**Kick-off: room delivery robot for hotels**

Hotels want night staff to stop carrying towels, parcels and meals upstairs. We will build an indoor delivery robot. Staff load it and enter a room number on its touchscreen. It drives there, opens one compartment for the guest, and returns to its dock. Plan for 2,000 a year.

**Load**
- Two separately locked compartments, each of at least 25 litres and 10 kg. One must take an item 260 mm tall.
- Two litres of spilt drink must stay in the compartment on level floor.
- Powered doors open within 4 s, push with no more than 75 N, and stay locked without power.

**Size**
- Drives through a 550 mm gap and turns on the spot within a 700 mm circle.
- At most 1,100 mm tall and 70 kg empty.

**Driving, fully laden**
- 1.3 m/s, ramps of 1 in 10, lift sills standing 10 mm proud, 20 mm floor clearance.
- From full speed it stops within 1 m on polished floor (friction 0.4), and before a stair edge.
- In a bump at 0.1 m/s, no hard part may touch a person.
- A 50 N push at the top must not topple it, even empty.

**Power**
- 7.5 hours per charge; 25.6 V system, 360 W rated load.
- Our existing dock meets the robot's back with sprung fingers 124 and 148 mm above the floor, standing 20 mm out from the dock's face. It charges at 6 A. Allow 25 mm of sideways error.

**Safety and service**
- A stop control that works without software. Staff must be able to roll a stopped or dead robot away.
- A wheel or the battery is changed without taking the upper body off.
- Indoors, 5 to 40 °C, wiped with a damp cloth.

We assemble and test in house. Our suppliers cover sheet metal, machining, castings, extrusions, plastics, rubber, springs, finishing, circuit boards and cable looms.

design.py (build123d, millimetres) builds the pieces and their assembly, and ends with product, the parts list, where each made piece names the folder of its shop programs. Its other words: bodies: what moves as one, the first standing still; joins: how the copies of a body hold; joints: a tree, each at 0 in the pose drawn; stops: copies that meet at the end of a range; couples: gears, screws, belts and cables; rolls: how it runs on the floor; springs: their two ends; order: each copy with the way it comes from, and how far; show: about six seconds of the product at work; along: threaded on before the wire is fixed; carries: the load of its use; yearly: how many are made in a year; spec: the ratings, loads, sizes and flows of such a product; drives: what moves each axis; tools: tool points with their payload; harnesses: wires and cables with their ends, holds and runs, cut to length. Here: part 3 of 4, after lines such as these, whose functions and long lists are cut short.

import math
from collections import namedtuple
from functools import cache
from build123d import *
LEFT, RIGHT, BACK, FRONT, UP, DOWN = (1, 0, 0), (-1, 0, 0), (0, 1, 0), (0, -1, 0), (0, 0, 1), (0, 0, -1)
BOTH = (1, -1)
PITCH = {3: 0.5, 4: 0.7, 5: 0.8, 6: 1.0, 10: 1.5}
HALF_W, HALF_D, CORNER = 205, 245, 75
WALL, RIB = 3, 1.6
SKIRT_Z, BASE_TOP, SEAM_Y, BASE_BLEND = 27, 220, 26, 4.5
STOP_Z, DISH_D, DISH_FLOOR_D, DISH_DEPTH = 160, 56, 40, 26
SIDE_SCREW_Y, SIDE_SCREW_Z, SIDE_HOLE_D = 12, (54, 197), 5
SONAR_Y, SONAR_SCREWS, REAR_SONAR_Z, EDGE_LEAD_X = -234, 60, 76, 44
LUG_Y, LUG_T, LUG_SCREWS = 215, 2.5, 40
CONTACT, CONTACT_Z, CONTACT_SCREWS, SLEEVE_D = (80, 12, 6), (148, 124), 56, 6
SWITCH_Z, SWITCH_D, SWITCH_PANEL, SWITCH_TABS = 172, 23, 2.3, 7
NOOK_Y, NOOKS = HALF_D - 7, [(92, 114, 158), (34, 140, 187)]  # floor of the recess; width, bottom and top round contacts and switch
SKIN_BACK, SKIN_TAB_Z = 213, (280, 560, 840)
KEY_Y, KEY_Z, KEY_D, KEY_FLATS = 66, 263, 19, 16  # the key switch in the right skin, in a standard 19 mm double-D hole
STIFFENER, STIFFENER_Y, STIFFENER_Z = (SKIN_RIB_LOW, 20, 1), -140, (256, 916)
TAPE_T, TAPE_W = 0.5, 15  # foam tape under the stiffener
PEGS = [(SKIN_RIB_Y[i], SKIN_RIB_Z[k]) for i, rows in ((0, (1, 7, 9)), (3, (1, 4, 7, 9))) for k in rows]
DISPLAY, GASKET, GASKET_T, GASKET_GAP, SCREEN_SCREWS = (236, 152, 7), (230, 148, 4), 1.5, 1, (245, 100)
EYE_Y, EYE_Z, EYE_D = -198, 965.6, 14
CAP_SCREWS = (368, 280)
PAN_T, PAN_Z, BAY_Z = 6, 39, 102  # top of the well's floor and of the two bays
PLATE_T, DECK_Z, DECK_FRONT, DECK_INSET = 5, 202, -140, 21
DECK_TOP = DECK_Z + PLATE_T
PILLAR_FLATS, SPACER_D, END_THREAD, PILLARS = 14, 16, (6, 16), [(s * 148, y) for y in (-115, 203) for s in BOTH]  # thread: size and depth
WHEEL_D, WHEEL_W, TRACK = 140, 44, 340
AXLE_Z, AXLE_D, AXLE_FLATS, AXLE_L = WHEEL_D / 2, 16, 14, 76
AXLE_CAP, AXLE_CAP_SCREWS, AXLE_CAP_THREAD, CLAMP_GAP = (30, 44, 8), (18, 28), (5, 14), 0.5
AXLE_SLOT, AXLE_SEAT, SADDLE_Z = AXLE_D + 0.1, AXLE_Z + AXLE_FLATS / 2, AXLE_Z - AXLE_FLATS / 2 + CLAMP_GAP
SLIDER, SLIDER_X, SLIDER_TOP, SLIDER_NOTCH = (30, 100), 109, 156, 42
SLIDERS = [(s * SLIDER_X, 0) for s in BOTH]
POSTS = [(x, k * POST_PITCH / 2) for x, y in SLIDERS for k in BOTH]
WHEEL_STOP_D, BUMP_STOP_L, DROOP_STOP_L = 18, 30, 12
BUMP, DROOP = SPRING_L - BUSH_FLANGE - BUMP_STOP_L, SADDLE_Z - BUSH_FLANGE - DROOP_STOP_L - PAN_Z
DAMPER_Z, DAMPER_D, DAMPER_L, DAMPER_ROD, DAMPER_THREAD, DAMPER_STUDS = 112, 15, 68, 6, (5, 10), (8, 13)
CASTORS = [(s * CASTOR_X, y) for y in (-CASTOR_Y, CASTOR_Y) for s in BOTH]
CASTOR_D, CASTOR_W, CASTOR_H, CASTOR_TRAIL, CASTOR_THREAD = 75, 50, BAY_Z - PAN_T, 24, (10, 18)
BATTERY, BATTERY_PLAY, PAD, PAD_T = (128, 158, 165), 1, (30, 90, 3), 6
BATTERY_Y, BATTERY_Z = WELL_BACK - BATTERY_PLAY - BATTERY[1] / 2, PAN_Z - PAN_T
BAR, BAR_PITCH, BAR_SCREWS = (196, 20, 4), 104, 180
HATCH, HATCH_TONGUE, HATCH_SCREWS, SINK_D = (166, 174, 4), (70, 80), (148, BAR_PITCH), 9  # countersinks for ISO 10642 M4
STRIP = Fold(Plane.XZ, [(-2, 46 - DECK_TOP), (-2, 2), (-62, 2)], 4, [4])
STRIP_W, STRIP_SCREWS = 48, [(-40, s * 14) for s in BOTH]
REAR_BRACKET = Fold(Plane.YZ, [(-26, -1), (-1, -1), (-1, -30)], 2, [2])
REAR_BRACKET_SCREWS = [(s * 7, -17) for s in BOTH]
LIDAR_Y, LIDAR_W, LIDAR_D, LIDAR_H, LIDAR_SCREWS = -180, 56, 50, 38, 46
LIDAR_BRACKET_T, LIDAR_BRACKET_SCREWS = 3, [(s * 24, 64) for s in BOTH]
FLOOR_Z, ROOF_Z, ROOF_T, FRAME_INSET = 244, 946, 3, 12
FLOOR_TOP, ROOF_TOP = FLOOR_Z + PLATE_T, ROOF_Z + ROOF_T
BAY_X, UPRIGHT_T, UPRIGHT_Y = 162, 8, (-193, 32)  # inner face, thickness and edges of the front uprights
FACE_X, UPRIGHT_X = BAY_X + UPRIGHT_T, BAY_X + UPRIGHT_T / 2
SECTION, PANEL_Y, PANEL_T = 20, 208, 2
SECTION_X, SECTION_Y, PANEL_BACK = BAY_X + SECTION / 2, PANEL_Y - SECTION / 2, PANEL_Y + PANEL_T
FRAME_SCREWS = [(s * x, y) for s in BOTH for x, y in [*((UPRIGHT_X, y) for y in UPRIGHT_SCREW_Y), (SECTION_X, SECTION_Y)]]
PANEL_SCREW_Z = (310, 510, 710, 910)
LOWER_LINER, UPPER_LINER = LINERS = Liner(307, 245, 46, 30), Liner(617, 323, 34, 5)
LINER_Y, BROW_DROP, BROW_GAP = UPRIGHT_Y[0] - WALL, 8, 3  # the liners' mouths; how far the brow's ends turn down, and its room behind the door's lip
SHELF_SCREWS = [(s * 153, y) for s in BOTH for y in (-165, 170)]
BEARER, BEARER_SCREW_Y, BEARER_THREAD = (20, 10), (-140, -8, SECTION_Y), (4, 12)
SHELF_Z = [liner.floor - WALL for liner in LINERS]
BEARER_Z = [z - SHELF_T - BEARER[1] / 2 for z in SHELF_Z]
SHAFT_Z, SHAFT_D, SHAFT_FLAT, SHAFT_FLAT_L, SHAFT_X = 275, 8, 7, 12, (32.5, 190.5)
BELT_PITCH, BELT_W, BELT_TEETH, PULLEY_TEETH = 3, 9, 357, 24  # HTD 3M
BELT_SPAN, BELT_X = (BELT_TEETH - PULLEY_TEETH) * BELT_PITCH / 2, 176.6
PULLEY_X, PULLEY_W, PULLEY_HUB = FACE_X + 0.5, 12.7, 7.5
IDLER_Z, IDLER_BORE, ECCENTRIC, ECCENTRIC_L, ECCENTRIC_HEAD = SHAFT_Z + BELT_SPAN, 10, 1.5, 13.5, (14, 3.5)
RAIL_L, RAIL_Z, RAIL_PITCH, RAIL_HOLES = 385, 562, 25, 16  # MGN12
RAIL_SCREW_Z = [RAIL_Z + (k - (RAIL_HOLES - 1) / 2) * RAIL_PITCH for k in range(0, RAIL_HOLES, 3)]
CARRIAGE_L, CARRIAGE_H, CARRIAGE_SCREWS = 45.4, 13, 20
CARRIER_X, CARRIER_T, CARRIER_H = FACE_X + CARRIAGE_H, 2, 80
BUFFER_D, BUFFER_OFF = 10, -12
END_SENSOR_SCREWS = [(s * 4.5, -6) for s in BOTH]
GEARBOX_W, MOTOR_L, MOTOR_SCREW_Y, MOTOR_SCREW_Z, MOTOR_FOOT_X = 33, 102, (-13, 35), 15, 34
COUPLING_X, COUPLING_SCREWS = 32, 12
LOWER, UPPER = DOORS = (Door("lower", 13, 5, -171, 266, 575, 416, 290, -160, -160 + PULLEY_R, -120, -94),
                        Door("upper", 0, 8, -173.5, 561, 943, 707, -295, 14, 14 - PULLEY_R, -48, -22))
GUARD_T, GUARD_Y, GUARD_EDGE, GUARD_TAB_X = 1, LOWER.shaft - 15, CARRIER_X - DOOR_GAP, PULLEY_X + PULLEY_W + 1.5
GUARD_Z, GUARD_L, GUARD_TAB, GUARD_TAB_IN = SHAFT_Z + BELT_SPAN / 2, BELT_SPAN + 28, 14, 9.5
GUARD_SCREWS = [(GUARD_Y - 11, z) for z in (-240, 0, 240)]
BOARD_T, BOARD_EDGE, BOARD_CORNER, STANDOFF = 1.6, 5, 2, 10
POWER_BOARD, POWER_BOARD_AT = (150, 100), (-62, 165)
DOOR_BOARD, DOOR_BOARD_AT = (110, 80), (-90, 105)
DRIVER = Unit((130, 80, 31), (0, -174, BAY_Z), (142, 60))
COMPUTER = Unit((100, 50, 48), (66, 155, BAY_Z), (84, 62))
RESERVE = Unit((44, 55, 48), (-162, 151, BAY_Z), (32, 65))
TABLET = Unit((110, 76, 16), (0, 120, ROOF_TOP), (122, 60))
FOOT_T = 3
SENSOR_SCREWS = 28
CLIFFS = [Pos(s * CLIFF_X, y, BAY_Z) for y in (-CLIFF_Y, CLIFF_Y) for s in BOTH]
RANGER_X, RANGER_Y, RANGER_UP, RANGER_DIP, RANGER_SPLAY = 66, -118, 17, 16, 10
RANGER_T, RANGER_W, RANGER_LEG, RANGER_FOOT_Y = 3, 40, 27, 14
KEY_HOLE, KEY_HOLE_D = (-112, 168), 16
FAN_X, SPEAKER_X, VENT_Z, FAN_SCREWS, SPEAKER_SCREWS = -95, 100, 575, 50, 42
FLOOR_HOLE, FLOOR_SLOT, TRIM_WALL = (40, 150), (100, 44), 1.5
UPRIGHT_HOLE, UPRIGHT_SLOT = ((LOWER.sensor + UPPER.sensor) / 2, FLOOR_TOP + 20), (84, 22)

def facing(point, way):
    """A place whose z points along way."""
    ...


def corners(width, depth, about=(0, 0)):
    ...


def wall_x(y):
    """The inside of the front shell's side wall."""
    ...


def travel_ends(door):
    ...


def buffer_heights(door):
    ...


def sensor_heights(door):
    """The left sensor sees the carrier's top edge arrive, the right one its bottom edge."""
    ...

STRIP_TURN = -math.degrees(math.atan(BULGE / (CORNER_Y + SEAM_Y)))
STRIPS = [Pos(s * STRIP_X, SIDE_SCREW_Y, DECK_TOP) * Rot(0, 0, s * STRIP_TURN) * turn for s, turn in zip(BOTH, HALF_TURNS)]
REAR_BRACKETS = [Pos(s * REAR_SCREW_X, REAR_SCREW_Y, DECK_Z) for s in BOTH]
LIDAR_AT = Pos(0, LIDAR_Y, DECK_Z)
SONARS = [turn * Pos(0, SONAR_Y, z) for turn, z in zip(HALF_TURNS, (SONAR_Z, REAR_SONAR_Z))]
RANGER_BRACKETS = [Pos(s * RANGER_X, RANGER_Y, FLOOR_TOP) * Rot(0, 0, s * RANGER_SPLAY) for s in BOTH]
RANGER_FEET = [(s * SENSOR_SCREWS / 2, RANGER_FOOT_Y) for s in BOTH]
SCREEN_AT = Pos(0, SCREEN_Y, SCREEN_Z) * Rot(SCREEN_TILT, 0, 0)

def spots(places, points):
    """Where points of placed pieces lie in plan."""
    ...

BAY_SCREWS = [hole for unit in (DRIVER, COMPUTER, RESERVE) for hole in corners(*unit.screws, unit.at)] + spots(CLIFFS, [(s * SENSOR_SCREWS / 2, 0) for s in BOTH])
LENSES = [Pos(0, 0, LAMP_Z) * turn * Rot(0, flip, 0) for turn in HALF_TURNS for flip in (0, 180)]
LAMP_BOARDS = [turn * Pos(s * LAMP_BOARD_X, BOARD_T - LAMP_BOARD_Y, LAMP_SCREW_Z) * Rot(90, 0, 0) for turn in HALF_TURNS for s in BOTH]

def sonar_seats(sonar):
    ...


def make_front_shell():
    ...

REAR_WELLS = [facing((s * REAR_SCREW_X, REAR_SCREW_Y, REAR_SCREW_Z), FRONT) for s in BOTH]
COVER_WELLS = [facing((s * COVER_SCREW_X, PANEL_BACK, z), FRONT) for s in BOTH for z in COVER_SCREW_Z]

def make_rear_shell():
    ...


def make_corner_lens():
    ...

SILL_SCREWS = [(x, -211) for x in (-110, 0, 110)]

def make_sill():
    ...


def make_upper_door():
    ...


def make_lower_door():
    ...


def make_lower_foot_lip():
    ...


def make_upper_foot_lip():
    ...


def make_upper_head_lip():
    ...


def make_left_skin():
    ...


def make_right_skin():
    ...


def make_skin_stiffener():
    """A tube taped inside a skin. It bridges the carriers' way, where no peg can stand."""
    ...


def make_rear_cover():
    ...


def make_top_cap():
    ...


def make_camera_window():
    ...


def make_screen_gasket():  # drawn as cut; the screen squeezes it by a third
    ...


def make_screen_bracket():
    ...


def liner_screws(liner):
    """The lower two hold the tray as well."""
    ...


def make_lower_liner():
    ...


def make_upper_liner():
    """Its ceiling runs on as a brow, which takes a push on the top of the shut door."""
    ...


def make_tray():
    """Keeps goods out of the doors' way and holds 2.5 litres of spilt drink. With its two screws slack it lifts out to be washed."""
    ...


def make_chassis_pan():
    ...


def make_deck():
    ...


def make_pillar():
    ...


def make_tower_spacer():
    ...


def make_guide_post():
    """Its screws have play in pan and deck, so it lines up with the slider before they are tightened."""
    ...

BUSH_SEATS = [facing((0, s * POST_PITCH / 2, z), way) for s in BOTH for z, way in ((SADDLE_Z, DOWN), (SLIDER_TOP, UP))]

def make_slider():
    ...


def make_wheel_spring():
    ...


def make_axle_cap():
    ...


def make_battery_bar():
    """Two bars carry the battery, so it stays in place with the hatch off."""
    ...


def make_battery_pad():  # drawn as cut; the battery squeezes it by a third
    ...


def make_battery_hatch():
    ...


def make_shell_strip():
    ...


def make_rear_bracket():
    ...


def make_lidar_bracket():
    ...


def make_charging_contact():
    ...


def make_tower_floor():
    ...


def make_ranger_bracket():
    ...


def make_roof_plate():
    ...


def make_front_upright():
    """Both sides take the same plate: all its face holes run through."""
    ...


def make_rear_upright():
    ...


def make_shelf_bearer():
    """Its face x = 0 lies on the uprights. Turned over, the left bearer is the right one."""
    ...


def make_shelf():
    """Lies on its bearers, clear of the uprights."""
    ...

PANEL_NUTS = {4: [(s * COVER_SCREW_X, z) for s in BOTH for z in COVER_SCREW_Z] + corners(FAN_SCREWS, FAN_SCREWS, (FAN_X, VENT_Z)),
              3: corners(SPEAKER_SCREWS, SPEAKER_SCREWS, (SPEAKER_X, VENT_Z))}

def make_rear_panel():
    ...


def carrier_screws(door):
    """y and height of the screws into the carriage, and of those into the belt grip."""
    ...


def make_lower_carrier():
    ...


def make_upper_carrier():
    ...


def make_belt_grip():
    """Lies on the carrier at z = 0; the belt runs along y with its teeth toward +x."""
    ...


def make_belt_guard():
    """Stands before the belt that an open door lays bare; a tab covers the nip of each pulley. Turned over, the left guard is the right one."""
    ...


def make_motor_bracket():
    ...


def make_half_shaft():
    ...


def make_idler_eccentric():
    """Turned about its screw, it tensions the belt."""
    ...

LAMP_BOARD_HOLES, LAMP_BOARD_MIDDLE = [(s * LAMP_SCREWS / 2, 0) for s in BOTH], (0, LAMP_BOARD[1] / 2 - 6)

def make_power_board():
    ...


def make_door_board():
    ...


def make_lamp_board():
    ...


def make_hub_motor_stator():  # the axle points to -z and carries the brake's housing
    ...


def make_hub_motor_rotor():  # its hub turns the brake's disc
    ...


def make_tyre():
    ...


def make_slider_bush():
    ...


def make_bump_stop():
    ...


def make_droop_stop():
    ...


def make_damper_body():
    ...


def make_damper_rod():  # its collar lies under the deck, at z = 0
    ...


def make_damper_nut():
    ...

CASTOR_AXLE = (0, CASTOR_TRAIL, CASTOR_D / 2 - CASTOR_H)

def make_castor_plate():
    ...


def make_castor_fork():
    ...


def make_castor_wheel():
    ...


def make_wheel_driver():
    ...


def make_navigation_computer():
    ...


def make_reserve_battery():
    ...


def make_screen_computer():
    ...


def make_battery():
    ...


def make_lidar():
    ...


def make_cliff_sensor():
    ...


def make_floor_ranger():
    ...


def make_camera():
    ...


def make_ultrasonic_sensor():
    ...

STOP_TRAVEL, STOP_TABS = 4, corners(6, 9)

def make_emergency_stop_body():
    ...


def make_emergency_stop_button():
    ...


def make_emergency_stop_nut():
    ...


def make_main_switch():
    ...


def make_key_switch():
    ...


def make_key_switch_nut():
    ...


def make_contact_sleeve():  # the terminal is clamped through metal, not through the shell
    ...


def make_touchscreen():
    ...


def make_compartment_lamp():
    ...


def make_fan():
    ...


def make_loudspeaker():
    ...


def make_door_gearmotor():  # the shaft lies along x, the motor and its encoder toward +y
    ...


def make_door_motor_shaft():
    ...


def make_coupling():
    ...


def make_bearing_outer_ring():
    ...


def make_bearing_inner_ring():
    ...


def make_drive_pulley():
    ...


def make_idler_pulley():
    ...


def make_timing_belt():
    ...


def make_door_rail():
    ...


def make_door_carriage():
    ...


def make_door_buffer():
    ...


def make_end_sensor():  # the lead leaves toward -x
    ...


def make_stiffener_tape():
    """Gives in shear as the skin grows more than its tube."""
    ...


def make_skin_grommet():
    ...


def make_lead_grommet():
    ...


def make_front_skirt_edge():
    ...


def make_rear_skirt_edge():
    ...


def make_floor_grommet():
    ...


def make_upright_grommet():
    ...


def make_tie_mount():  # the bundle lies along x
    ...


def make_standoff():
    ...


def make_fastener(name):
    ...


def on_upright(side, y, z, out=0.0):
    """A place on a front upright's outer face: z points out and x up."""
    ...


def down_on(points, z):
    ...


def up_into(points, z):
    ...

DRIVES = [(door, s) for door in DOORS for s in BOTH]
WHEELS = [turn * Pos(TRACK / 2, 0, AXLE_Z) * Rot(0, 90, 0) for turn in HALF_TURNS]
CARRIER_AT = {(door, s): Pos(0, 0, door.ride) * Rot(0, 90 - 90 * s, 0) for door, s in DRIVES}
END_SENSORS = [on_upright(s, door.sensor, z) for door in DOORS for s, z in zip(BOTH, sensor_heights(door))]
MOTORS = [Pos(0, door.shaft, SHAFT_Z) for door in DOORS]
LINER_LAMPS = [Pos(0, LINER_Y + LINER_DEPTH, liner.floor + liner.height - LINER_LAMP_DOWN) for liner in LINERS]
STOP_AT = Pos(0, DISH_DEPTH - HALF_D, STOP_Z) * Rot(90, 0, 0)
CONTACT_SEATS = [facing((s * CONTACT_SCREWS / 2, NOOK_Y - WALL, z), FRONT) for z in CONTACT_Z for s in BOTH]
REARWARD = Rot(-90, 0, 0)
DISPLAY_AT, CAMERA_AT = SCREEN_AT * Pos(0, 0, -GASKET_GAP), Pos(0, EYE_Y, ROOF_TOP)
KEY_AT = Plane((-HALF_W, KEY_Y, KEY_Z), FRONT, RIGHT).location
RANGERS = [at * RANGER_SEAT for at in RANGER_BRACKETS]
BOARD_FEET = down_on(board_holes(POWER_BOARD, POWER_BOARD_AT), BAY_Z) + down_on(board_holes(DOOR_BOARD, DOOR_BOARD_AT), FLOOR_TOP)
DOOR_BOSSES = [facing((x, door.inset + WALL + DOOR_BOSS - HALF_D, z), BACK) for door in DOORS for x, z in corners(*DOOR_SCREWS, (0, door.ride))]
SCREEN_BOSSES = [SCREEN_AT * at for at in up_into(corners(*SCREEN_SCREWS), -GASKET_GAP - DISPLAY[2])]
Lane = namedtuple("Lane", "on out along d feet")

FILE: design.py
LANES = {
    **{f"motor {s}": Lane("Chassis pan-1", UP, BACK, 7, [(s * 84, -114, BAY_Z)]) for s in BOTH},
    **{f"cliff {s}": Lane("Chassis pan-1", UP, BACK, 3, [(s * 92, -190, BAY_Z)]) for s in BOTH},
    "power": Lane("Deck-1", DOWN, BACK, 8, [(-74, y, DECK_Z) for y in (65, -15, -95)]),
    "front": Lane("Deck-1", DOWN, BACK, 6.5, [(-88, y, DECK_Z) for y in (82, -8, -98)]),
    "nose": Lane("Lidar bracket-1", DOWN, LEFT, 5, [(-15, -132, DECK_Z - LIDAR_BRACKET_T)]),
    "brim": Lane("Deck-1", DOWN, LEFT, 3, [(75, -130, DECK_Z)]),
    "rear": Lane("Deck-1", DOWN, LEFT, 3.5, [(x, 213, DECK_Z) for x in (-72, 15)]),
    "brow": Lane("Front shell-1", BACK, LEFT, 6.5, [(x, WALL - HALF_D, 190) for x in (-70, -120)]),
    "chin": Lane("Front shell-1", BACK, LEFT, 3.5, [(x, WALL - HALF_D, 116) for x in (-35, 35)]),
    "front edge": Lane("Front shell-1", BACK, UP, 2.5, [(EDGE_LEAD_X, WALL - HALF_D, 75)]),
    "flank": Lane("Front shell-1", *(tuple(Vector(way).rotate(Axis.Z, -STRIP_TURN)) for way in (LEFT, BACK)), 7, [(-wall_x(y), y, 190) for y in (-150, -40)]),
    "tail": Lane("Deck-1", DOWN, BACK, 7, [(-170, 55, DECK_Z)]),
    "back": Lane("Rear shell-1", FRONT, LEFT, 9, [(80, HALF_D - WALL, 122)]),
    "rump": Lane("Rear shell-1", FRONT, LEFT, 2.5, [(x, HALF_D - WALL, 102) for x in (33, -55)]),
    "rear edge": Lane("Rear shell-1", FRONT, UP, 2.5, [(EDGE_LEAD_X, HALF_D - WALL, 75)]),
    "lidar": Lane("Deck-1", UP, (0.447, 0.894, 0), 3.5, [(5 + 37.5 * k, -90 + 75 * k, DECK_TOP) for k in range(3)]),
    "hatch": Lane("Tower floor-1", DOWN, LEFT, 3.5, [(-18, 168, FLOOR_Z)]),
    "foot": Lane("Tower floor-1", UP, BACK, 6, [(FLOOR_HOLE[0], 184, FLOOR_TOP)]),
    "head": Lane("Rear panel-1", BACK, UP, 6, [(FLOOR_HOLE[0], PANEL_BACK, z) for z in range(335, 900, 140)]),
    "light": Lane("Rear panel-1", BACK, UP, 4.5, [(-35, PANEL_BACK, z) for z in range(320, 900, 135)]),
    **{f"{door.name} {s}": Lane(f"Front upright-{k}", (s, 0, 0), UP, 3, [(s * FACE_X, door.sensor, z) for z in range(310, sensor_heights(door)[k - 1] - 40, 115)])
       for door in DOORS for k, s in enumerate(BOTH, 1)},
    "cross": Lane("Tower floor-1", UP, LEFT, 6, [(x, -40, FLOOR_TOP) for x in (100, -20)]),
    "shaft": Lane("Tower floor-1", UP, BACK, 6, [(x, UPPER.shaft, FLOOR_TOP) for x in (-55, -81, -118)]),
    "right ranger": Lane("Tower floor-1", UP, LEFT, 3, [(x, -74, FLOOR_TOP) for x in (-32, 32)]),
    "rangers": Lane("Tower floor-1", UP, BACK, 3.5, [(RANGER_X, y, FLOOR_TOP) for y in (-10, 112)]),
    "key": Lane("Tower floor-1", UP, BACK, 3, [(-160, 135, FLOOR_TOP)]),
    "camera": Lane("Roof plate-1", UP, BACK, 3, [(-20, y, ROOF_TOP) for y in (-120, 15)]),
}
TIES = {f"{name}/{k}": (lane, foot) for name, lane in LANES.items() for k, foot in enumerate(lane.feet, 1)}

PLACES = {
    "Chassis pan": [Location()],
    "Pillar": down_on(PILLARS, BAY_Z),
    "Castor plate": down_on(CASTORS, CASTOR_H),
    "Castor fork": down_on(CASTORS, CASTOR_H),
    "Castor wheel": [at * Pos(CASTOR_AXLE) for at in down_on(CASTORS, CASTOR_H)],
    "Hub motor stator": WHEELS,
    "Hub motor rotor": WHEELS,
    "Tyre": WHEELS,
    "Slider": down_on(SLIDERS, 0),
    "Axle cap": down_on(SLIDERS, SADDLE_Z - CLAMP_GAP - AXLE_CAP[2]),
    "Slider bush": [at * seat for at in down_on(SLIDERS, 0) for seat in BUSH_SEATS],
    "Guide post": down_on(POSTS, PAN_Z),
    "Wheel spring": down_on(POSTS, SLIDER_TOP),
    "Bump stop": down_on(POSTS, DECK_Z - BUMP_STOP_L),
    "Droop stop": down_on(POSTS, PAN_Z),
    "Damper body": down_on(SLIDERS, DAMPER_Z),
    "Damper rod": down_on(SLIDERS, DECK_Z),
    "Damper nut": down_on(SLIDERS, DECK_TOP),
    "Battery": [Pos(0, BATTERY_Y, BATTERY_Z)],
    "Battery bar": [Pos(0, BATTERY_Y + s * BAR_PITCH / 2, BATTERY_Z) for s in BOTH],
    "Battery hatch": [Pos(0, BATTERY_Y, BATTERY_Z - BAR[2])],
    "Battery pad": [Pos(0, BATTERY_Y, DECK_Z - PAD_T)],
    "Reserve battery": [Pos(RESERVE.at)],
    "Wheel driver": [Pos(DRIVER.at)],
    "Navigation computer": [Pos(COMPUTER.at)],
    "Cliff sensor": CLIFFS,
    "Standoff": BOARD_FEET,
    "Power board": [Pos(*POWER_BOARD_AT, BAY_Z + STANDOFF)],
    "Deck": [Pos(0, 0, DECK_Z)],
    "Lidar bracket": [LIDAR_AT],
    "Lidar": [LIDAR_AT],
    "Shell strip": STRIPS,
    "Rear bracket": REAR_BRACKETS,
    "Front shell": [Location()],
    "Rear shell": [Location()],
    "Corner lens": LENSES,
    "Lamp board": LAMP_BOARDS,
    "Ultrasonic sensor": SONARS,
    "Emergency stop body": [STOP_AT],
    "Emergency stop button": [STOP_AT],
    "Emergency stop nut": [STOP_AT],
    "Main switch": [Pos(0, NOOK_Y, SWITCH_Z) * REARWARD],
    "Charging contact": [Pos(0, NOOK_Y, z) * REARWARD for z in CONTACT_Z],
    "Contact sleeve": CONTACT_SEATS,
    "Front skirt edge": [Pos(0, 0, SKIRT_Z)],
    "Rear skirt edge": [Pos(0, 0, SKIRT_Z)],
    "Tower spacer": down_on(PILLARS, DECK_TOP),
    "Tower floor": [Pos(0, 0, FLOOR_Z)],
    "Front upright": [Pos(s * UPRIGHT_X, 0, 0) for s in BOTH],
    "Floor grommet": [Pos(*FLOOR_HOLE, FLOOR_Z)],
    "Lead grommet": [Pos(*KEY_HOLE, FLOOR_TOP)],

    "Ranger bracket": RANGER_BRACKETS,
    "Floor ranger": RANGERS,
    "Upright grommet": [on_upright(s, *UPRIGHT_HOLE, -UPRIGHT_T) * Rot(0, 0, 90) for s in BOTH],
    "Rear upright": [Pos(s * SECTION_X, SECTION_Y, FLOOR_TOP) for s in BOTH],
    "Shelf bearer": [Pos(s * BAY_X, 0, z) * Rot(0, 90 - 90 * s, 0) for z in BEARER_Z for s in BOTH],
    "Shelf": [Pos(0, 0, z) for z in SHELF_Z],
    "Rear panel": [Pos(0, PANEL_BACK, 0)],
    "Roof plate": [Pos(0, 0, ROOF_Z)],
    "Door board": [Pos(*DOOR_BOARD_AT, FLOOR_TOP + STANDOFF)],
    "Motor bracket": MOTORS,
    "Door gearmotor": MOTORS,
    "Door motor shaft": MOTORS,
    "Coupling": [Pos(s * COUPLING_X, door.shaft, SHAFT_Z) for door, s in DRIVES],
    "Half shaft": [Pos(s * sum(SHAFT_X) / 2, door.shaft, SHAFT_Z) for door, s in DRIVES],
    "Bearing outer ring": [on_upright(s, door.shaft, SHAFT_Z, -UPRIGHT_T) for door, s in DRIVES],
    "Bearing inner ring": [on_upright(s, door.shaft, SHAFT_Z, -UPRIGHT_T) for door, s in DRIVES],
    "Drive pulley": [on_upright(s, door.shaft, SHAFT_Z, PULLEY_X - FACE_X) for door, s in DRIVES],
    "Idler pulley": [on_upright(s, door.shaft, IDLER_Z, PULLEY_X - FACE_X) * Rot(0, 0, 180 / PULLEY_TEETH) for door, s in DRIVES],
    "Idler eccentric": [on_upright(s, door.shaft, IDLER_Z) * Rot(0, 0, -90 * s) for door, s in DRIVES],
    "Timing belt": [Pos(s * BELT_X, door.shaft, SHAFT_Z) for door, s in DRIVES],
    "Belt guard": [Pos(0, 0, GUARD_Z) * Rot(0, 90 - 90 * s, 0) for s in BOTH],
    "Door rail": [on_upright(s, door.rail, RAIL_Z) for door, s in DRIVES],
    "Door carriage": [on_upright(s, door.rail, door.ride) for door, s in DRIVES],
    "Door buffer": [on_upright(s, door.rail + BUFFER_OFF, z) for door, s in DRIVES for z in buffer_heights(door)],
    "End sensor": END_SENSORS,
    "Belt grip": [Plane((s * CARRIER_X, door.run, door.ride), (0, door.shaft - door.run, 0), (-s, 0, 0)).location for door, s in DRIVES],
    "Lower carrier": [CARRIER_AT[LOWER, s] for s in BOTH],
    "Upper carrier": [CARRIER_AT[UPPER, s] for s in BOTH],
    "Lower door": [Location()],
    "Upper door": [Location()],
    "Lower foot lip": [Location()],
    "Upper foot lip": [Location()],
    "Upper head lip": [Location()],
    "Lower liner": [Pos(0, LINER_Y, LOWER_LINER.floor)],
    "Upper liner": [Pos(0, LINER_Y, UPPER_LINER.floor)],
    "Tray": [Pos(0, LINER_Y, liner.floor) for liner in LINERS],
    "Compartment lamp": LINER_LAMPS,
    "Fan": [Pos(FAN_X, PANEL_BACK, VENT_Z) * REARWARD],
    "Loudspeaker": [Pos(SPEAKER_X, PANEL_BACK, VENT_Z) * REARWARD],
    "Screen computer": [Pos(TABLET.at)],
    "Camera": [CAMERA_AT],
    "Sill": [Location()],
    "Skin grommet": [on_upright(s, y, z) for s in BOTH for y, z in PEGS],
    "Left skin": [Location()],
    "Right skin": [Location()],
    "Stiffener tape": [Pos(s * (HALF_W - WALL - TAPE_T / 2), STIFFENER_Y, STIFFENER_Z[0]) for s in BOTH],
    "Skin stiffener": [Pos(s * (HALF_W - WALL - TAPE_T - STIFFENER[0] / 2), STIFFENER_Y, STIFFENER_Z[0]) for s in BOTH],
    "Key switch": [KEY_AT],
    "Key switch nut": [KEY_AT],
    "Rear cover": [Location()],
    "Top cap": [Location()],
    "Camera window": [Pos(0, EYE_Y, EYE_Z)],
    "Screen gasket": [SCREEN_AT * Pos(0, 0, -GASKET_T)],
    "Touchscreen": [DISPLAY_AT],
    "Screen bracket": [DISPLAY_AT * Pos(0, 0, -DISPLAY[2] - 2)],
    "Tie mount": [Plane(foot, lane.along, lane.out).location for lane, foot in TIES.values()],
}

FASTENERS = {
    "Castor screw": ("ISO7380 M10x20", down_on(CASTORS, BAY_Z)),
    "Pillar screw": ("ISO7380 M6x16", up_into(PILLARS, CASTOR_H)),
    "Post screw": ("ISO7380 M6x16", up_into(POSTS, PAN_Z - PAN_T) + down_on(POSTS, DECK_TOP)),
    "Axle screw": ("ISO7380 M5x20", up_into([hole for at in SLIDERS for hole in corners(*AXLE_CAP_SCREWS, at)], SADDLE_Z - CLAMP_GAP - AXLE_CAP[2])),
    "Bar screw": ("ISO7380 M4x10", up_into(corners(BAR_SCREWS, BAR_PITCH, (0, BATTERY_Y)), BATTERY_Z - BAR[2])),
    "Hatch screw": ("ISO10642 M4x16", up_into(corners(*HATCH_SCREWS, (0, BATTERY_Y)), BATTERY_Z - BAR[2] - HATCH[2])),
    "Bay screw": ("ISO4762 M3x8", down_on(BAY_SCREWS, BAY_Z + FOOT_T)),
    "Board screw": ("ISO7380 M3x6", [at * Pos(0, 0, STANDOFF + BOARD_T) for at in BOARD_FEET]),
    "Lidar screw": ("ISO7380 M3x6", down_on(corners(LIDAR_SCREWS, LIDAR_SCREWS, (0, LIDAR_Y)), DECK_Z + FOOT_T)),
    "Deck screw": ("ISO7380 M4x8", up_into(spots([LIDAR_AT], LIDAR_BRACKET_SCREWS), DECK_Z - LIDAR_BRACKET_T)
                   + up_into(spots(REAR_BRACKETS, REAR_BRACKET_SCREWS), DECK_Z - 2)),
    "Strip screw": ("ISO7380 M4x10", down_on(spots(STRIPS, STRIP_SCREWS), DECK_TOP + STRIP.t)),
    "Bracket nut": ("CLINCH M4", [at * Pos(0, 0, REAR_BRACKET.t) for at in REAR_WELLS]),
    "Lamp screw": ("TAPPING 2.9x9.5", [at * screw for at in LAMP_BOARDS for screw in up_into(LAMP_BOARD_HOLES, 0)]),
    "Ultrasonic screw": ("TAPPING 2.9x9.5", [seat * Pos(0, 0, 2.5) for sonar in SONARS for seat in sonar_seats(sonar)]),
    "Contact screw": ("ISO7380 M4x8", CONTACT_SEATS),
    "Side screw": ("ISO7380 M4x8", [at * facing((WALL, 0, z - DECK_TOP), LEFT) for at in STRIPS for z in SIDE_SCREW_Z]),
    "Shell screw": ("ISO7380 M4x8", up_into(corners(LUG_SCREWS, 2 * LUG_Y), CASTOR_H - LUG_T) + [at * facing((0, 0, -WALL), DOWN) for at in REAR_WELLS]),
    "Tower bolt": ("ISO4762 M6x60", down_on(PILLARS, FLOOR_TOP)),
    "Floor screw": ("ISO7380 M5x16", up_into(FRAME_SCREWS, FLOOR_Z)),
    "Roof screw": ("ISO7380 M5x16", down_on(FRAME_SCREWS, ROOF_TOP)),
    "Ranger screw": ("ISO7380 M3x6", [at * Pos(s * SENSOR_SCREWS / 2, 0, FOOT_T) for at in RANGERS for s in BOTH]),
    "Ranger foot screw": ("ISO7380 M3x8", down_on(spots(RANGER_BRACKETS, RANGER_FEET), FLOOR_TOP + RANGER_T)),
    "Motor screw": ("ISO7380 M4x8", [at * facing((GEARBOX_W / 2 + 2, y, s * MOTOR_SCREW_Z), LEFT) for at in MOTORS for y in MOTOR_SCREW_Y for s in BOTH]),
    "Motor foot screw": ("ISO7380 M4x8", [Pos(MOTOR_FOOT_X, door.shaft + y, FLOOR_TOP + 2) for door in DOORS for y in MOTOR_SCREW_Y]),
    "Set screw": ("ISO4026 M4x5", [Pos(s * x, door.shaft, SHAFT_Z + SHAFT_FLAT - SHAFT_D / 2 + 5) for door, s in DRIVES
                                   for x in (*(COUPLING_X + k * COUPLING_SCREWS / 2 for k in BOTH), PULLEY_X + PULLEY_W + PULLEY_HUB / 2)]),
    "Idler screw": ("ISO7380 M4x25", [on_upright(s, door.shaft + ECCENTRIC, IDLER_Z, ECCENTRIC_L + ECCENTRIC_HEAD[1]) for door, s in DRIVES]),
    "Guard screw": ("ISO7380 M3x6", [on_upright(s, y, GUARD_Z + z, GUARD_T) for s in BOTH for y, z in GUARD_SCREWS]),
    "Rail screw": ("ISO4762 M3x10", [on_upright(s, door.rail, z, 3.5) for door, s in DRIVES for z in RAIL_SCREW_Z]),
    "Sensor screw": ("ISO4762 M3x10", [at * Pos(z, y, 4) for at in END_SENSORS for y, z in END_SENSOR_SCREWS]),
    "Front bearer screw": ("ISO7380 M4x16", [on_upright(s, y, z) for z in BEARER_Z for s in BOTH for y in BEARER_SCREW_Y[:2]]),
    "Rear bearer screw": ("ISO7380 M4x30", [on_upright(s, SECTION_Y, z, SECTION - UPRIGHT_T) for z in BEARER_Z for s in BOTH]),
    "Shelf screw": ("ISO7380 M4x10", [at for z in SHELF_Z for at in down_on(SHELF_SCREWS, z)]),
    "Panel nut": ("CLINCH M4", [facing((x, PANEL_Y, z), FRONT) for x, z in PANEL_NUTS[4]]),
    "Loudspeaker nut": ("CLINCH M3", [facing((x, PANEL_Y, z), FRONT) for x, z in PANEL_NUTS[3]]),
    "Panel screw": ("ISO7380 M4x10", [facing((s * SECTION_X, PANEL_BACK, z), BACK) for s in BOTH for z in PANEL_SCREW_Z]),
    "Liner screw": ("ISO7380 M4x10", [facing((x, LINER_Y, liner.floor + z), FRONT) for liner in LINERS for x, z in liner_screws(liner)[2:]]),
    "Tray screw": ("ISO7380 M4x12", [facing((x, LINER_Y - WALL, liner.floor + z), FRONT) for liner in LINERS for x, z in liner_screws(liner)[:2]]),
    "Fan screw": ("ISO7380 M4x20", [facing((x, PANEL_BACK + 15, z), BACK) for x, z in corners(FAN_SCREWS, FAN_SCREWS, (FAN_X, VENT_Z))]),
    "Loudspeaker screw": ("ISO7380 M3x8", [facing((x, PANEL_BACK + FOOT_T, z), BACK) for x, z in corners(SPEAKER_SCREWS, SPEAKER_SCREWS, (SPEAKER_X, VENT_Z))]),
    "Top bay screw": ("ISO7380 M3x6", down_on(corners(*TABLET.screws, TABLET.at) + [(s * SENSOR_SCREWS / 2, EYE_Y) for s in BOTH], ROOF_TOP + FOOT_T)),
    "Door insert": ("INSERT M3x4", DOOR_BOSSES),
    "Door screw": ("ISO7380 M3x6", [at * Pos(0, 0, CARRIER_T) for at in DOOR_BOSSES]),
    "Carriage screw": ("ISO7380 M3x5", [on_upright(s, y, door.ride + z, CARRIAGE_H + CARRIER_T) for door, s in DRIVES for y, z in carrier_screws(door)[0]]),
    "Grip screw": ("TAPPING 2.9x9.5", [on_upright(s, y, door.ride + z, CARRIAGE_H + CARRIER_T) for door, s in DRIVES for y, z in carrier_screws(door)[1]]),
    "Sill screw": ("ISO7380 M4x8", down_on(SILL_SCREWS, FLOOR_TOP + WALL)),
    "Screen insert": ("INSERT M3x4", SCREEN_BOSSES),
    "Screen screw": ("ISO7380 M3x6", [at * Pos(0, 0, 2) for at in SCREEN_BOSSES]),
    "Cap insert": ("INSERT M4x6", up_into(corners(*CAP_SCREWS), ROOF_TOP)),
    "Top screw": ("ISO7380 M4x10", up_into(corners(*CAP_SCREWS), ROOF_Z)),
    "Skin screw": ("ISO7380 M4x12", [facing((s * SECTION_X, SKIN_BACK, z), BACK) for s in BOTH for z in SKIN_TAB_Z]),
    "Cover screw": ("ISO7380 M4x8", [at * facing((0, 0, -WALL), DOWN) for at in COVER_WELLS]),
}
PLACES.update({name: places for name, (size, places) in FASTENERS.items()})


def placed(name, piece):
    return [place * piece for place in PLACES[name]]


def fasteners(name):
    return placed(name, make_fastener(FASTENERS[name][0]))


if __name__ == "__main__":
    assembly = Compound(children=[
        *placed("Chassis pan", make_chassis_pan()),  # Chassis pan
        *placed("Pillar", make_pillar()),  # Pillar
        *placed("Castor plate", make_castor_plate()),  # Castor plate
        *placed("Castor fork", make_castor_fork()),  # Castor fork
        *placed("Castor wheel", make_castor_wheel()),  # Castor wheel
        *placed("Hub motor stator", make_hub_motor_stator()),  # Hub motor stator
        *placed("Hub motor rotor", make_hub_motor_rotor()),  # Hub motor rotor
        *placed("Tyre", make_tyre()),  # Tyre
        *placed("Slider", make_slider()),  # Slider
        *placed("Axle cap", make_axle_cap()),  # Axle cap
        *placed("Slider bush", make_slider_bush()),  # Slider bush
        *placed("Guide post", make_guide_post()),  # Guide post
        *placed("Wheel spring", make_wheel_spring()),  # Wheel spring
        *placed("Bump stop", make_bump_stop()),  # Bump stop
        *placed("Droop stop", make_droop_stop()),  # Droop stop
        *placed("Damper body", make_damper_body()),  # Damper body
        *placed("Damper rod", make_damper_rod()),  # Damper rod
        *placed("Damper nut", make_damper_nut()),  # Damper nut
        *placed("Battery", make_battery()),  # Battery
        *placed("Battery bar", make_battery_bar()),  # Battery bar
        *placed("Battery hatch", make_battery_hatch()),  # Battery hatch
        *placed("Battery pad", make_battery_pad()),  # Battery pad
        *placed("Reserve battery", make_reserve_battery()),  # Reserve battery
        *placed("Wheel driver", make_wheel_driver()),  # Wheel driver
        *placed("Navigation computer", make_navigation_computer()),  # Navigation computer
        *placed("Cliff sensor", make_cliff_sensor()),  # Cliff sensor
        *placed("Standoff", make_standoff()),  # Standoff
        *placed("Power board", make_power_board()),  # Power board
        *placed("Deck", make_deck()),  # Deck
        *placed("Lidar bracket", make_lidar_bracket()),  # Lidar bracket
        *placed("Lidar", make_lidar()),  # Lidar
        *placed("Shell strip", make_shell_strip()),  # Shell strip
        *placed("Rear bracket", make_rear_bracket()),  # Rear bracket
        *placed("Front shell", make_front_shell()),  # Front shell
        *placed("Rear shell", make_rear_shell()),  # Rear shell
        *placed("Corner lens", make_corner_lens()),  # Corner lens
        *placed("Lamp board", make_lamp_board()),  # Lamp board
        *placed("Ultrasonic sensor", make_ultrasonic_sensor()),  # Ultrasonic sensor
        *placed("Emergency stop body", make_emergency_stop_body()),  # Emergency stop body
        *placed("Emergency stop button", make_emergency_stop_button()),  # Emergency stop button
        *placed("Emergency stop nut", make_emergency_stop_nut()),  # Emergency stop nut
        *placed("Main switch", make_main_switch()),  # Main switch
        *placed("Charging contact", make_charging_contact()),  # Charging contact
        *placed("Contact sleeve", make_contact_sleeve()),  # Contact sleeve
        *placed("Front skirt edge", make_front_skirt_edge()),  # Front skirt edge
        *placed("Rear skirt edge", make_rear_skirt_edge()),  # Rear skirt edge
        *placed("Tower spacer", make_tower_spacer()),  # Tower spacer
        *placed("Tower floor", make_tower_floor()),  # Tower floor
        *placed("Front upright", make_front_upright()),  # Front upright
        *placed("Floor grommet", make_floor_grommet()),  # Floor grommet
        *placed("Lead grommet", make_lead_grommet()),  # Lead grommet
        *placed("Ranger bracket", make_ranger_bracket()),  # Ranger bracket
        *placed("Floor ranger", make_floor_ranger()),  # Floor ranger
        *placed("Upright grommet", make_upright_grommet()),  # Upright grommet
        *placed("Rear upright", make_rear_upright()),  # Rear upright
        *placed("Shelf bearer", make_shelf_bearer()),  # Shelf bearer
        *placed("Shelf", make_shelf()),  # Shelf
        *placed("Rear panel", make_rear_panel()),  # Rear panel
        *placed("Roof plate", make_roof_plate()),  # Roof plate
        *placed("Door board", make_door_board()),  # Door board
        *placed("Motor bracket", make_motor_bracket()),  # Motor bracket
        *placed("Door gearmotor", make_door_gearmotor()),  # Door gearmotor
        *placed("Door motor shaft", make_door_motor_shaft()),  # Door motor shaft
        *placed("Coupling", make_coupling()),  # Coupling
        *placed("Half shaft", make_half_shaft()),  # Half shaft
        *placed("Bearing outer ring", make_bearing_outer_ring()),  # Bearing outer ring
        *placed("Bearing inner ring", make_bearing_inner_ring()),  # Bearing inner ring
        *placed("Drive pulley", make_drive_pulley()),  # Drive pulley
        *placed("Idler pulley", make_idler_pulley()),  # Idler pulley
        *placed("Idler eccentric", make_idler_eccentric()),  # Idler eccentric
        *placed("Timing belt", make_timing_belt()),  # Timing belt
        *placed("Belt guard", make_belt_guard()),  # Belt guard
        *placed("Door rail", make_door_rail()),  # Door rail
        *placed("Door carriage", make_door_carriage()),  # Door carriage
        *placed("Door buffer", make_door_buffer()),  # Door buffer
        *placed("End sensor", make_end_sensor()),  # End sensor
        *placed("Belt grip", make_belt_grip()),  # Belt grip
        *placed("Lower carrier", make_lower_carrier()),  # Lower carrier
        *placed("Upper carrier", make_upper_carrier()),  # Upper carrier
        *placed("Lower door", make_lower_door()),  # Lower door
        *placed("Upper door", make_upper_door()),  # Upper door
        *placed("Lower foot lip", make_lower_foot_lip()),  # Lower foot lip
        *placed("Upper foot lip", make_upper_foot_lip()),  # Upper foot lip
        *placed("Upper head lip", make_upper_head_lip()),  # Upper head lip
        *placed("Lower liner", make_lower_liner()),  # Lower liner
        *placed("Upper liner", make_upper_liner()),  # Upper liner
        *placed("Tray", make_tray()),  # Tray
        *placed("Compartment lamp", make_compartment_lamp()),  # Compartment lamp
        *placed("Fan", make_fan()),  # Fan
        *placed("Loudspeaker", make_loudspeaker()),  # Loudspeaker
        *placed("Screen computer", make_screen_computer()),  # Screen computer
        *placed("Camera", make_camera()),  # Camera
        *placed("Sill", make_sill()),  # Sill
        *placed("Skin grommet", make_skin_grommet()),  # Skin grommet
        *placed("Left skin", make_left_skin()),  # Left skin
        *placed("Right skin", make_right_skin()),  # Right skin
        *placed("Stiffener tape", make_stiffener_tape()),  # Stiffener tape
        *placed("Skin stiffener", make_skin_stiffener()),  # Skin stiffener
        *placed("Key switch", make_key_switch()),  # Key switch
        *placed("Key switch nut", make_key_switch_nut()),  # Key switch nut
        *placed("Rear cover", make_rear_cover()),  # Rear cover
        *placed("Top cap", make_top_cap()),  # Top cap
        *placed("Camera window", make_camera_window()),  # Camera window
        *placed("Screen gasket", make_screen_gasket()),  # Screen gasket
        *placed("Touchscreen", make_touchscreen()),  # Touchscreen
        *placed("Screen bracket", make_screen_bracket()),  # Screen bracket
        *placed("Tie mount", make_tie_mount()),  # Tie mount
        *fasteners("Castor screw"),  # Castor screw
        *fasteners("Pillar screw"),  # Pillar screw
        *fasteners("Post screw"),  # Post screw
        *fasteners("Axle screw"),  # Axle screw
        *fasteners("Bar screw"),  # Bar screw
        *fasteners("Hatch screw"),  # Hatch screw
        *fasteners("Bay screw"),  # Bay screw
        *fasteners("Board screw"),  # Board screw
        *fasteners("Lidar screw"),  # Lidar screw
        *fasteners("Deck screw"),  # Deck screw
        *fasteners("Strip screw"),  # Strip screw
        *fasteners("Bracket nut"),  # Bracket nut
        *fasteners("Lamp screw"),  # Lamp screw
        *fasteners("Ultrasonic screw"),  # Ultrasonic screw
        *fasteners("Contact screw"),  # Contact screw
        *fasteners("Side screw"),  # Side screw
        *fasteners("Shell screw"),  # Shell screw
        *fasteners("Tower bolt"),  # Tower bolt
        *fasteners("Floor screw"),  # Floor screw
        *fasteners("Roof screw"),  # Roof screw
        *fasteners("Ranger screw"),  # Ranger screw
        *fasteners("Ranger foot screw"),  # Ranger foot screw
        *fasteners("Motor screw"),  # Motor screw
        *fasteners("Motor foot screw"),  # Motor foot screw
        *fasteners("Set screw"),  # Set screw
        *fasteners("Idler screw"),  # Idler screw
        *fasteners("Guard screw"),  # Guard screw
        *fasteners("Rail screw"),  # Rail screw
        *fasteners("Sensor screw"),  # Sensor screw
        *fasteners("Front bearer screw"),  # Front bearer screw
        *fasteners("Rear bearer screw"),  # Rear bearer screw
        *fasteners("Shelf screw"),  # Shelf screw
        *fasteners("Panel nut"),  # Panel nut
        *fasteners("Loudspeaker nut"),  # Loudspeaker nut
        *fasteners("Panel screw"),  # Panel screw
        *fasteners("Liner screw"),  # Liner screw
        *fasteners("Tray screw"),  # Tray screw
        *fasteners("Fan screw"),  # Fan screw
        *fasteners("Loudspeaker screw"),  # Loudspeaker screw
        *fasteners("Top bay screw"),  # Top bay screw
        *fasteners("Door insert"),  # Door insert
        *fasteners("Door screw"),  # Door screw
        *fasteners("Carriage screw"),  # Carriage screw
        *fasteners("Grip screw"),  # Grip screw
        *fasteners("Sill screw"),  # Sill screw
        *fasteners("Screen insert"),  # Screen insert
        *fasteners("Screen screw"),  # Screen screw
        *fasteners("Cap insert"),  # Cap insert
        *fasteners("Top screw"),  # Top screw
        *fasteners("Skin screw"),  # Skin screw
        *fasteners("Cover screw"),  # Cover screw
    ])


# The product

def each(name, *numbers):
    """Names of a piece's copies: all of them, or those numbered."""
    return [f"{name}-{k}" for k in numbers or range(1, len(PLACES[name]) + 1)]


def share(name, k, parts):
    """The k-th of equal shares of a piece's copies."""
    count = len(PLACES[name]) // parts
    return each(name)[k * count:(k + 1) * count]


def shares(names, k, parts):
    return [copy for name in names for copy in share(name, k, parts)]


def put(copies, way, travel=60):
    return {"put": each(copies) if isinstance(copies, str) else copies, "from": way, "travel": travel}


def fit(copies, travel=30):
    """Steps that bring copies in along their own axes."""
    ways = {}
    for copy in each(copies) if isinstance(copies, str) else copies:
        name, number = copy.rsplit("-", 1)
        ways.setdefault(tuple(round(v, 5) + 0.0 for v in Plane(PLACES[name][int(number) - 1]).z_dir), []).append(copy)
    return [put(same, way, travel) for way, same in ways.items()]


def group(name, first, steps, way, travel):
    """A sub-assembly, built aside and then brought in."""
    return [{"group": name, "steps": [{"put": first}, *steps]}, put([f"@{name}"], way, travel)]


def joined(how, copies, hosts):
    copies, hosts = (each(c) if isinstance(c, str) else c for c in (copies, hosts))
    return [[copy, hosts[k * len(hosts) // len(copies)], how] for k, copy in enumerate(copies)]


def thread(d, start, end, male=False):
    return {"male": male, "d": d, "pitch": PITCH.get(d, 1), "from": start, "to": end}


def bought(name, material, finish, grams, **more):
    return {"bought": name, "material": material, "finish": finish, "grams": grams, **more}


WHITE, BLACK, STEEL, SHEET_ALLOY, BAR_ALLOY = "#f3f1ec plastic", "black plastic", "mild steel S235", "aluminium 5052-H32", "aluminium 6061-T6"
MADE = {
    ("ABS", WHITE): ["Front shell", "Rear shell", "Sill", "Upper door", "Lower door", "Left skin", "Right skin", "Rear cover", "Top cap"],
    ("PP", "#e4e6e6 plastic"): ["Lower liner", "Upper liner", "Tray"],
    ("PC", "clear"): ["Corner lens"],
    ("acrylic", "#14141a clear"): ["Camera window"],
    ("acetal (POM)", BLACK): ["Belt grip"],
    ("foam", "black foam"): ["Screen gasket", "Battery pad"],
    (STEEL, "black paint"): ["Chassis pan"],
    (STEEL, "blackened steel"): ["Lower carrier", "Upper carrier", "Belt guard"],
    (STEEL, "zinc steel"): ["Axle cap", "Battery bar", "Lidar bracket", "Shell strip", "Rear bracket", "Rear panel", "Motor bracket", "Ranger bracket", "Screen bracket"],
    ("spring steel", "blackened steel"): ["Wheel spring"],
    (SHEET_ALLOY, "aluminium"): ["Battery hatch", "Deck", "Tower floor", "Roof plate", "Shelf"],
    (BAR_ALLOY, "black anodised aluminium"): ["Front upright"],
    (BAR_ALLOY, "aluminium"): ["Slider", "Shelf bearer"],
    ("aluminium 6063-T6", "aluminium"): ["Rear upright", "Skin stiffener"],
    ("free-cutting steel 11SMnPb30", "zinc steel"): ["Pillar", "Tower spacer"],
    ("stainless steel 303", "stainless steel"): ["Guide post", "Half shaft", "Idler eccentric"],
    ("brass C260", "nickel"): ["Charging contact"],
    ("FR4", "green"): ["Power board", "Door board"],
    ("FR4", "white"): ["Lamp board"],
}
HUB_MOTOR = "servo hub motor wheel 5.5 inch, 24 V 150 W, 5 N m rated, 10 N m peak, with 1024-line encoder and spring-applied brake 6 N m, 0.6 A"
DAMPER = "hydraulic damper 15 mm, stroke 30, both ways, 0.8 N s/mm, M5 studs"
KEY_SWITCH = "key switch 19 mm, off-on, key held when on, 4 A 28 V DC"
CASTOR = "twin-wheel swivel castor 75, polyurethane treads, ball bearing swivel, centre hole tapped M10, 75 kg"
GEARMOTOR = "worm gear motor 24 V 100 rpm, 0.65 N m, 58 x 40, two 8 mm shafts, with Hall encoder and suppression capacitors"
RAIL = "profile rail and carriage miniature 12, long, 385 long, 3.72 kN"
BEARING = "flanged ball bearing F688ZZ 8 x 16 x 5"
STOP_BUTTON = "emergency stop button 16 mm, 30 mm low head, twist release, 2 NC"
SAFETY_EDGE = "pressure-sensitive rubber safety edge 15 x 9 for 3 mm panels, 8k2 end resistor, with lead"
LOCKED = ", with nylon patch"
BOUGHT = {
    "Hub motor stator": bought(HUB_MOTOR, "steel", "steel", 2300),
    "Hub motor rotor": bought(HUB_MOTOR, "aluminium", "black paint", 1250),
    "Tyre": bought(HUB_MOTOR, "polyurethane", "black rubber", 250),
    "Castor plate": bought(CASTOR, "steel", "zinc steel", 150, threads=[thread(CASTOR_THREAD[0], [0, 0, 0], [0, 0, -CASTOR_THREAD[1]])]),
    "Castor fork": bought(CASTOR, "aluminium", "black paint", 140),
    "Castor wheel": bought(CASTOR, "pa6", "grey plastic", 180),
    "Slider bush": bought("flanged composite bush 12 x 14 x 12, flange 20", "mild steel strip with sintered bronze and PTFE lining", "tin-plated steel", 5),
    "Bump stop": bought("rubber buffer sleeve 18 x 30 for a 12 mm rod", "rubber", "black rubber", 5),
    "Droop stop": bought("rubber buffer sleeve 18 x 12 for a 12 mm rod", "rubber", "black rubber", 2),
    "Damper body": bought(DAMPER, "steel", "black paint", 50, threads=[thread(DAMPER_THREAD[0], [0, 0, 0], [0, 0, -DAMPER_STUDS[0]], male=True)]),
    "Damper rod": bought(DAMPER, "steel", "chrome", 16, threads=[thread(DAMPER_THREAD[0], [0, 0, 0], [0, 0, DAMPER_STUDS[1]], male=True)]),
    "Damper nut": {"bought": "ISO7040 M5"},
    "Reserve battery": bought("NiMH battery pack 21.6 V 0.7 Ah, with fuse", "ABS", BLACK, 250),
    "Battery": bought("LiFePO4 battery pack 25.6 V 25 Ah, 40 A, with BMS protection, fuse, thermistor, charge counter on CAN and pull strap", "ABS", "#1f62c4 plastic", 6500),
    "Wheel driver": bought("dual hub motor servo driver 24 V, 2 x 15 A, CAN", "aluminium", "black paint", 420),
    "Navigation computer": bought("fanless embedded computer 12 V 15 W, with inertial unit and CAN", "aluminium", "dark grey paint", 450),
    "Screen computer": bought("Android computer 12 V 10 W, with Wi-Fi, 4G, aerials and amplifier", "ABS", BLACK, 170),
    "Lidar": bought("2D lidar scanner 40 m, 5 V 2 W, USB lead", "PC", BLACK, 115),
    "Cliff sensor": bought("infrared cliff sensor 3.3 V", "ABS", BLACK, 6),
    "Floor ranger": bought("time-of-flight range sensor 8 m, 2 degree beam, 100 Hz, 5 V 0.35 W", "ABS", BLACK, 6),
    "Ultrasonic sensor": bought("ultrasonic range sensor, sender and receiver, 3.3 V", "ABS", BLACK, 16),
    "Camera": bought("USB camera module 5 V 1 W", "ABS", BLACK, 8),
    "Touchscreen": bought("10.1 inch open-frame LCD touchscreen 1280 x 800, USB-C, 3 W", "glass", "#4fa8ff plastic", 420),
    "Emergency stop body": bought(STOP_BUTTON, "pa6", BLACK, 12, threads=[thread(16, [0, 0, -14], [0, 0, 0], male=True)]),
    "Emergency stop button": bought(STOP_BUTTON, "pa6", "#b3202c plastic", 7),
    "Emergency stop nut": bought(STOP_BUTTON, "pa6", "grey plastic", 1, threads=[thread(16, [0, 0, -WALL - 4], [0, 0, -WALL])]),
    "Main switch": bought("snap-in round rocker switch 23 mm, 20 A 30 V DC", "pa6", BLACK, 8),
    "Key switch": bought(KEY_SWITCH, "zinc alloy", "black paint", 28, threads=[thread(KEY_D, [0, 0, -12], [0, 0, 0], male=True)]),
    "Key switch nut": bought(KEY_SWITCH, "steel", "zinc steel", 4, threads=[thread(KEY_D, [0, 0, -WALL - 4], [0, 0, -WALL])]),
    "Compartment lamp": bought("snap-in LED light bar 24 V 2 W, self-adhesive", "PC", "#c8f4f0 plastic", 22),
    "Fan": bought("axial fan 60 x 60 x 15, 24 V 1.5 W", "PBT", BLACK, 40),
    "Loudspeaker": bought("full-range loudspeaker 52 mm, 4 ohm, 5 W, with leads", "steel", "black paint", 110),
    "Door gearmotor": bought(GEARMOTOR, "zinc alloy", "zinc alloy", 400, threads=[
        thread(4, [GEARBOX_W / 2, y, s * MOTOR_SCREW_Z], [GEARBOX_W / 2 - 7, y, s * MOTOR_SCREW_Z]) for y in MOTOR_SCREW_Y for s in BOTH]),
    "Door motor shaft": bought(GEARMOTOR, "steel", "steel", 25),
    "Coupling": bought("rigid shaft coupling 8 x 8, 16 x 24, for two M4 set screws", "steel", "steel", 27,
                       threads=[thread(4, [s * COUPLING_SCREWS / 2, 0, 8], [s * COUPLING_SCREWS / 2, 0, 4]) for s in BOTH]),
    "Bearing outer ring": bought(BEARING, "bearing steel", "steel", 2.7),
    "Bearing inner ring": bought(BEARING, "bearing steel", "steel", 1.6),
    "Drive pulley": bought("timing pulley HTD 3M, 24 teeth, 9 mm belt, bore 8", "aluminium", "aluminium", 14,
                           threads=[thread(4, [8, 0, PULLEY_W + PULLEY_HUB / 2], [4, 0, PULLEY_W + PULLEY_HUB / 2])]),
    "Idler pulley": bought("idler pulley HTD 3M, 24 teeth, 9 mm belt, with oil-filled bronze bush, bore 10", "aluminium", "aluminium", 13),
    "Timing belt": bought("timing belt HTD 3M, 3 mm pitch, 9 wide, endless, 1071 long, 357 teeth", "rubber", "black rubber", 24, flexible=True),
    "Door rail": bought(RAIL, "bearing steel", "ground steel", 250),

    "Door carriage": bought(RAIL, "bearing steel", "ground steel", 54,
                            threads=[thread(3, [x, y, CARRIAGE_H], [x, y, CARRIAGE_H - 3.5]) for x, y in corners(CARRIAGE_SCREWS, CARRIAGE_SCREWS)]),
    "Door buffer": bought("rubber buffer 10 x 10, one M4 stud", "rubber", "black rubber", 2, threads=[thread(4, [0, 0, 0], [0, 0, -6], male=True)]),
    "End sensor": bought("flat inductive proximity sensor 5 mm, 24 V NPN, with lead", "ABS", "#e0a020 plastic", 12),
    "Stiffener tape": bought("double-sided acrylic foam tape 15 x 0.5, 660 long", "foam", "grey foam", 4),
    "Skin grommet": bought("rubber grommet for an 8 mm peg and a 12 mm hole, 8 mm panel", "rubber", "black rubber", 1),
    "Front skirt edge": bought(f"{SAFETY_EDGE}, 867 long", "rubber EPDM", "black rubber", 95),
    "Rear skirt edge": bought(f"{SAFETY_EDGE}, 763 long", "rubber EPDM", "black rubber", 84),
    "Lower foot lip": bought("self-adhesive closed-cell EPDM sponge strip 5 x 4, 445 long", "rubber EPDM", "black rubber", 3),
    "Upper foot lip": bought("self-adhesive closed-cell EPDM sponge strip 8 x 4, 476 long", "rubber EPDM", "black rubber", 5),
    "Upper head lip": bought("self-adhesive closed-cell EPDM sponge strip 8 x 4, 492 long", "rubber EPDM", "black rubber", 5),
    "Floor grommet": bought("rubber edge trim for 5 mm panels, 250 long", "rubber EPDM", "black rubber", 6),
    "Lead grommet": bought("rubber grommet for a 16 mm hole, 16 x 12, 5 mm panel", "rubber", "black rubber", 1),
    "Upright grommet": bought("rubber edge trim for 8 mm panels, 193 long", "rubber EPDM", "black rubber", 6),
    "Contact sleeve": bought("brass spacer 4.2 x 6 x 3", "brass", "brass", 0.4),
    "Tie mount": bought("self-adhesive cable tie mount 13 x 13", "pa6", "white plastic", 0.4),
    "Standoff": bought("male-female hexagon standoff M3 x 10 + 5, brass", "brass", "brass", 2.2,
                       threads=[thread(3, [0, 0, 0], [0, 0, -5], male=True), thread(3, [0, 0, STANDOFF], [0, 0, STANDOFF - 6])]),
}

SIDES = list(enumerate(zip(("left", "right"), BOTH)))
SIDE_NAME = {1: "left", -1: "right"}
DOOR_LIPS = {LOWER: {"Lower foot lip": DOWN}, UPPER: {"Upper foot lip": DOWN, "Upper head lip": UP}}
BODIES = {
    "frame": ["Chassis pan-1"],
    **{f"{side} slider": shares(["Slider", "Axle cap", "Axle screw", "Slider bush", "Damper body", "Hub motor stator"], k, 2) for k, (side, s) in SIDES},
    **{f"{side} wheel": shares(["Hub motor rotor", "Tyre"], k, 2) for k, (side, s) in SIDES},
    **{f"castor fork {k + 1}": share("Castor fork", k, 4) for k in range(4)},
    **{f"castor wheel {k + 1}": share("Castor wheel", k, 4) for k in range(4)},
    **{f"{door.name} door": each(f"{door.name.title()} door") + each(f"{door.name.title()} carrier") + shares(DOOR_LIPS[door], 0, 1)
       + shares(["Door carriage", "Belt grip", "Door insert", "Door screw", "Carriage screw", "Grip screw"], k, 2) for k, door in enumerate(DOORS)},
    **{f"{door.name} shaft": shares(["Door motor shaft", "Coupling", "Half shaft", "Bearing inner ring", "Drive pulley", "Set screw"], k, 2) for k, door in enumerate(DOORS)},
    **{f"{door.name} {SIDE_NAME[s]} idler": share("Idler pulley", k, 4) for k, (door, s) in enumerate(DRIVES)},
    "stop button": each("Emergency stop button"),
}
JOINTS = [
    *({"name": f"{side} suspension", "type": "slide", "on": "frame", "moves": f"{side} slider", "at": [*POSTS[2 * k], DAMPER_Z], "axis": UP,
       "range": [-DROOP, BUMP], "holds_by": "load"} for k, (side, s) in SIDES),
    *({"name": f"{side} wheel", "type": "hinge", "on": f"{side} slider", "moves": f"{side} wheel", "at": [s * TRACK / 2, 0, AXLE_Z], "axis": LEFT} for k, (side, s) in SIDES),
    *({"name": f"castor swivel {k + 1}", "type": "hinge", "on": "frame", "moves": f"castor fork {k + 1}", "at": [x, y, CASTOR_H - 25], "axis": UP} for k, (x, y) in enumerate(CASTORS)),
    *({"name": f"castor wheel {k + 1}", "type": "hinge", "on": f"castor fork {k + 1}", "moves": f"castor wheel {k + 1}", "at": [x, y + CASTOR_TRAIL, CASTOR_D / 2], "axis": LEFT}
      for k, (x, y) in enumerate(CASTORS)),
    *({"name": f"{door.name} door", "type": "slide", "on": "frame", "moves": f"{door.name} door", "at": [CARRIER_X, door.rail, door.ride], "axis": UP,
       "range": sorted((0, door.travel))} for door in DOORS),
    *({"name": f"{door.name} shaft", "type": "hinge", "on": "frame", "moves": f"{door.name} shaft", "at": [0, door.shaft, SHAFT_Z], "axis": LEFT} for door in DOORS),
    *({"name": f"{door.name} {SIDE_NAME[s]} idler", "type": "hinge", "on": "frame", "moves": f"{door.name} {SIDE_NAME[s]} idler", "at": [s * BELT_X, door.shaft, IDLER_Z], "axis": LEFT}
      for door, s in DRIVES),
    {"name": "stop button", "type": "slide", "on": "frame", "moves": "stop button", "at": [0, -HALF_D, STOP_Z], "axis": BACK, "range": [0, STOP_TRAVEL],
     "holds_by": ["Emergency stop body-1", "Emergency stop button-1"]},
]
COUPLES = [
    *({"follows": f"{door.name} shaft", "drive": f"{door.name} door", "ratio": math.degrees(1 / (door.run - door.shaft)),
       "between": [f"Drive pulley-{k + 1}", f"Belt grip-{k + 1}"], "belt": f"Timing belt-{k + 1}"} for k, (door, s) in enumerate(DRIVES)),
    *({"follows": f"{door.name} {SIDE_NAME[s]} idler", "drive": f"{door.name} shaft", "ratio": 1, "between": [f"Idler pulley-{k + 1}", f"Drive pulley-{k + 1}"],
       "belt": f"Timing belt-{k + 1}"} for k, (door, s) in enumerate(DRIVES)),
]
STOPS = [
    *({"joint": f"{door.name} door", "at": z - door.ride, "between": [f"Door carriage-{2 * k + 1}", f"Door buffer-{4 * k + end + 1}"]}
      for k, door in enumerate(DOORS) for end, z in enumerate(travel_ends(door))),
    *({"joint": f"{side} suspension", "at": at, "between": [bush, share(stop, k, 2)[0]]}
      for k, (side, s) in SIDES for at, bush, stop in zip((-DROOP, BUMP), share("Slider bush", k, 2), ("Droop stop", "Bump stop"))),
]
SPRINGS = [{"copy": copy, "from": [f"{'left' if x > 0 else 'right'} slider", [x, y, SLIDER_TOP]], "to": ["frame", [x, y, DECK_Z]]} for copy, (x, y) in zip(each("Wheel spring"), POSTS)]
JOINS = [
    *joined("press", "Slider bush", "Slider"), *joined("press", "Bump stop", "Guide post"), *joined("press", "Droop stop", "Guide post"),
    *joined("press", "Bearing outer ring", each("Front upright") * 2),  # a light press up to the flange, with retaining compound
    *joined("press", "Bracket nut", "Rear bracket"), *joined("press", each("Panel nut") + each("Loudspeaker nut"), "Rear panel"),
    # the knurled inserts are melted into their bosses
    *joined("press", "Door insert", ["Lower door-1", "Upper door-1"]), *joined("press", each("Screen insert") + each("Cap insert"), "Top cap"),
    *joined("snap", "Skin grommet", "Front upright"), *joined("glue", "Upright grommet", "Front upright"), *joined("glue", "Floor grommet", "Tower floor"),
    *joined("glue", "Corner lens", ["Front shell-1", "Rear shell-1"]), *joined("glue", ["Front skirt edge-1", "Rear skirt edge-1"], ["Front shell-1", "Rear shell-1"]),
    *joined("glue", ["Camera window-1", "Screen gasket-1"], "Top cap"), *joined("glue", "Battery pad", "Deck"),
    *joined("glue", "Stiffener tape", ["Left skin-1", "Right skin-1"]), *joined("glue", "Skin stiffener", "Stiffener tape"),
    *joined("glue", "Lower foot lip", "Lower door"), *joined("glue", each("Upper foot lip") + each("Upper head lip"), "Upper door"),
    *joined("snap", "Lead grommet", "Tower floor"),
    *joined("snap", "Main switch", "Rear shell"), *joined("snap", "Compartment lamp", ["Lower liner-1", "Upper liner-1"]),
    *joined("glue", "Tie mount", [lane.on for lane, foot in TIES.values()]),
]


def mounts(*hosts):
    return fit([f"Tie mount-{k + 1}" for k, (lane, foot) in enumerate(TIES.values()) if lane.on in hosts], 8)


def slider_steps(k, side):
    return group(f"{side} slider unit", share("Slider", k, 2), [
        *fit(share("Slider bush", k, 2)), put(shares(["Damper body", "Damper rod"], k, 2), UP), put(share("Guide post", k, 2), UP, 130),
        put(share("Droop stop", k, 2), DOWN), put(share("Bump stop", k, 2), UP), put(share("Wheel spring", k, 2), UP)], UP, 180)


def wheel_steps(k):
    """A wheel goes in from below, and is changed the same way."""
    return [put(shares(["Hub motor stator", "Hub motor rotor", "Tyre"], k, 2), DOWN, 150), put(share("Axle cap", k, 2), DOWN, 80), *fit(share("Axle screw", k, 2), 80)]
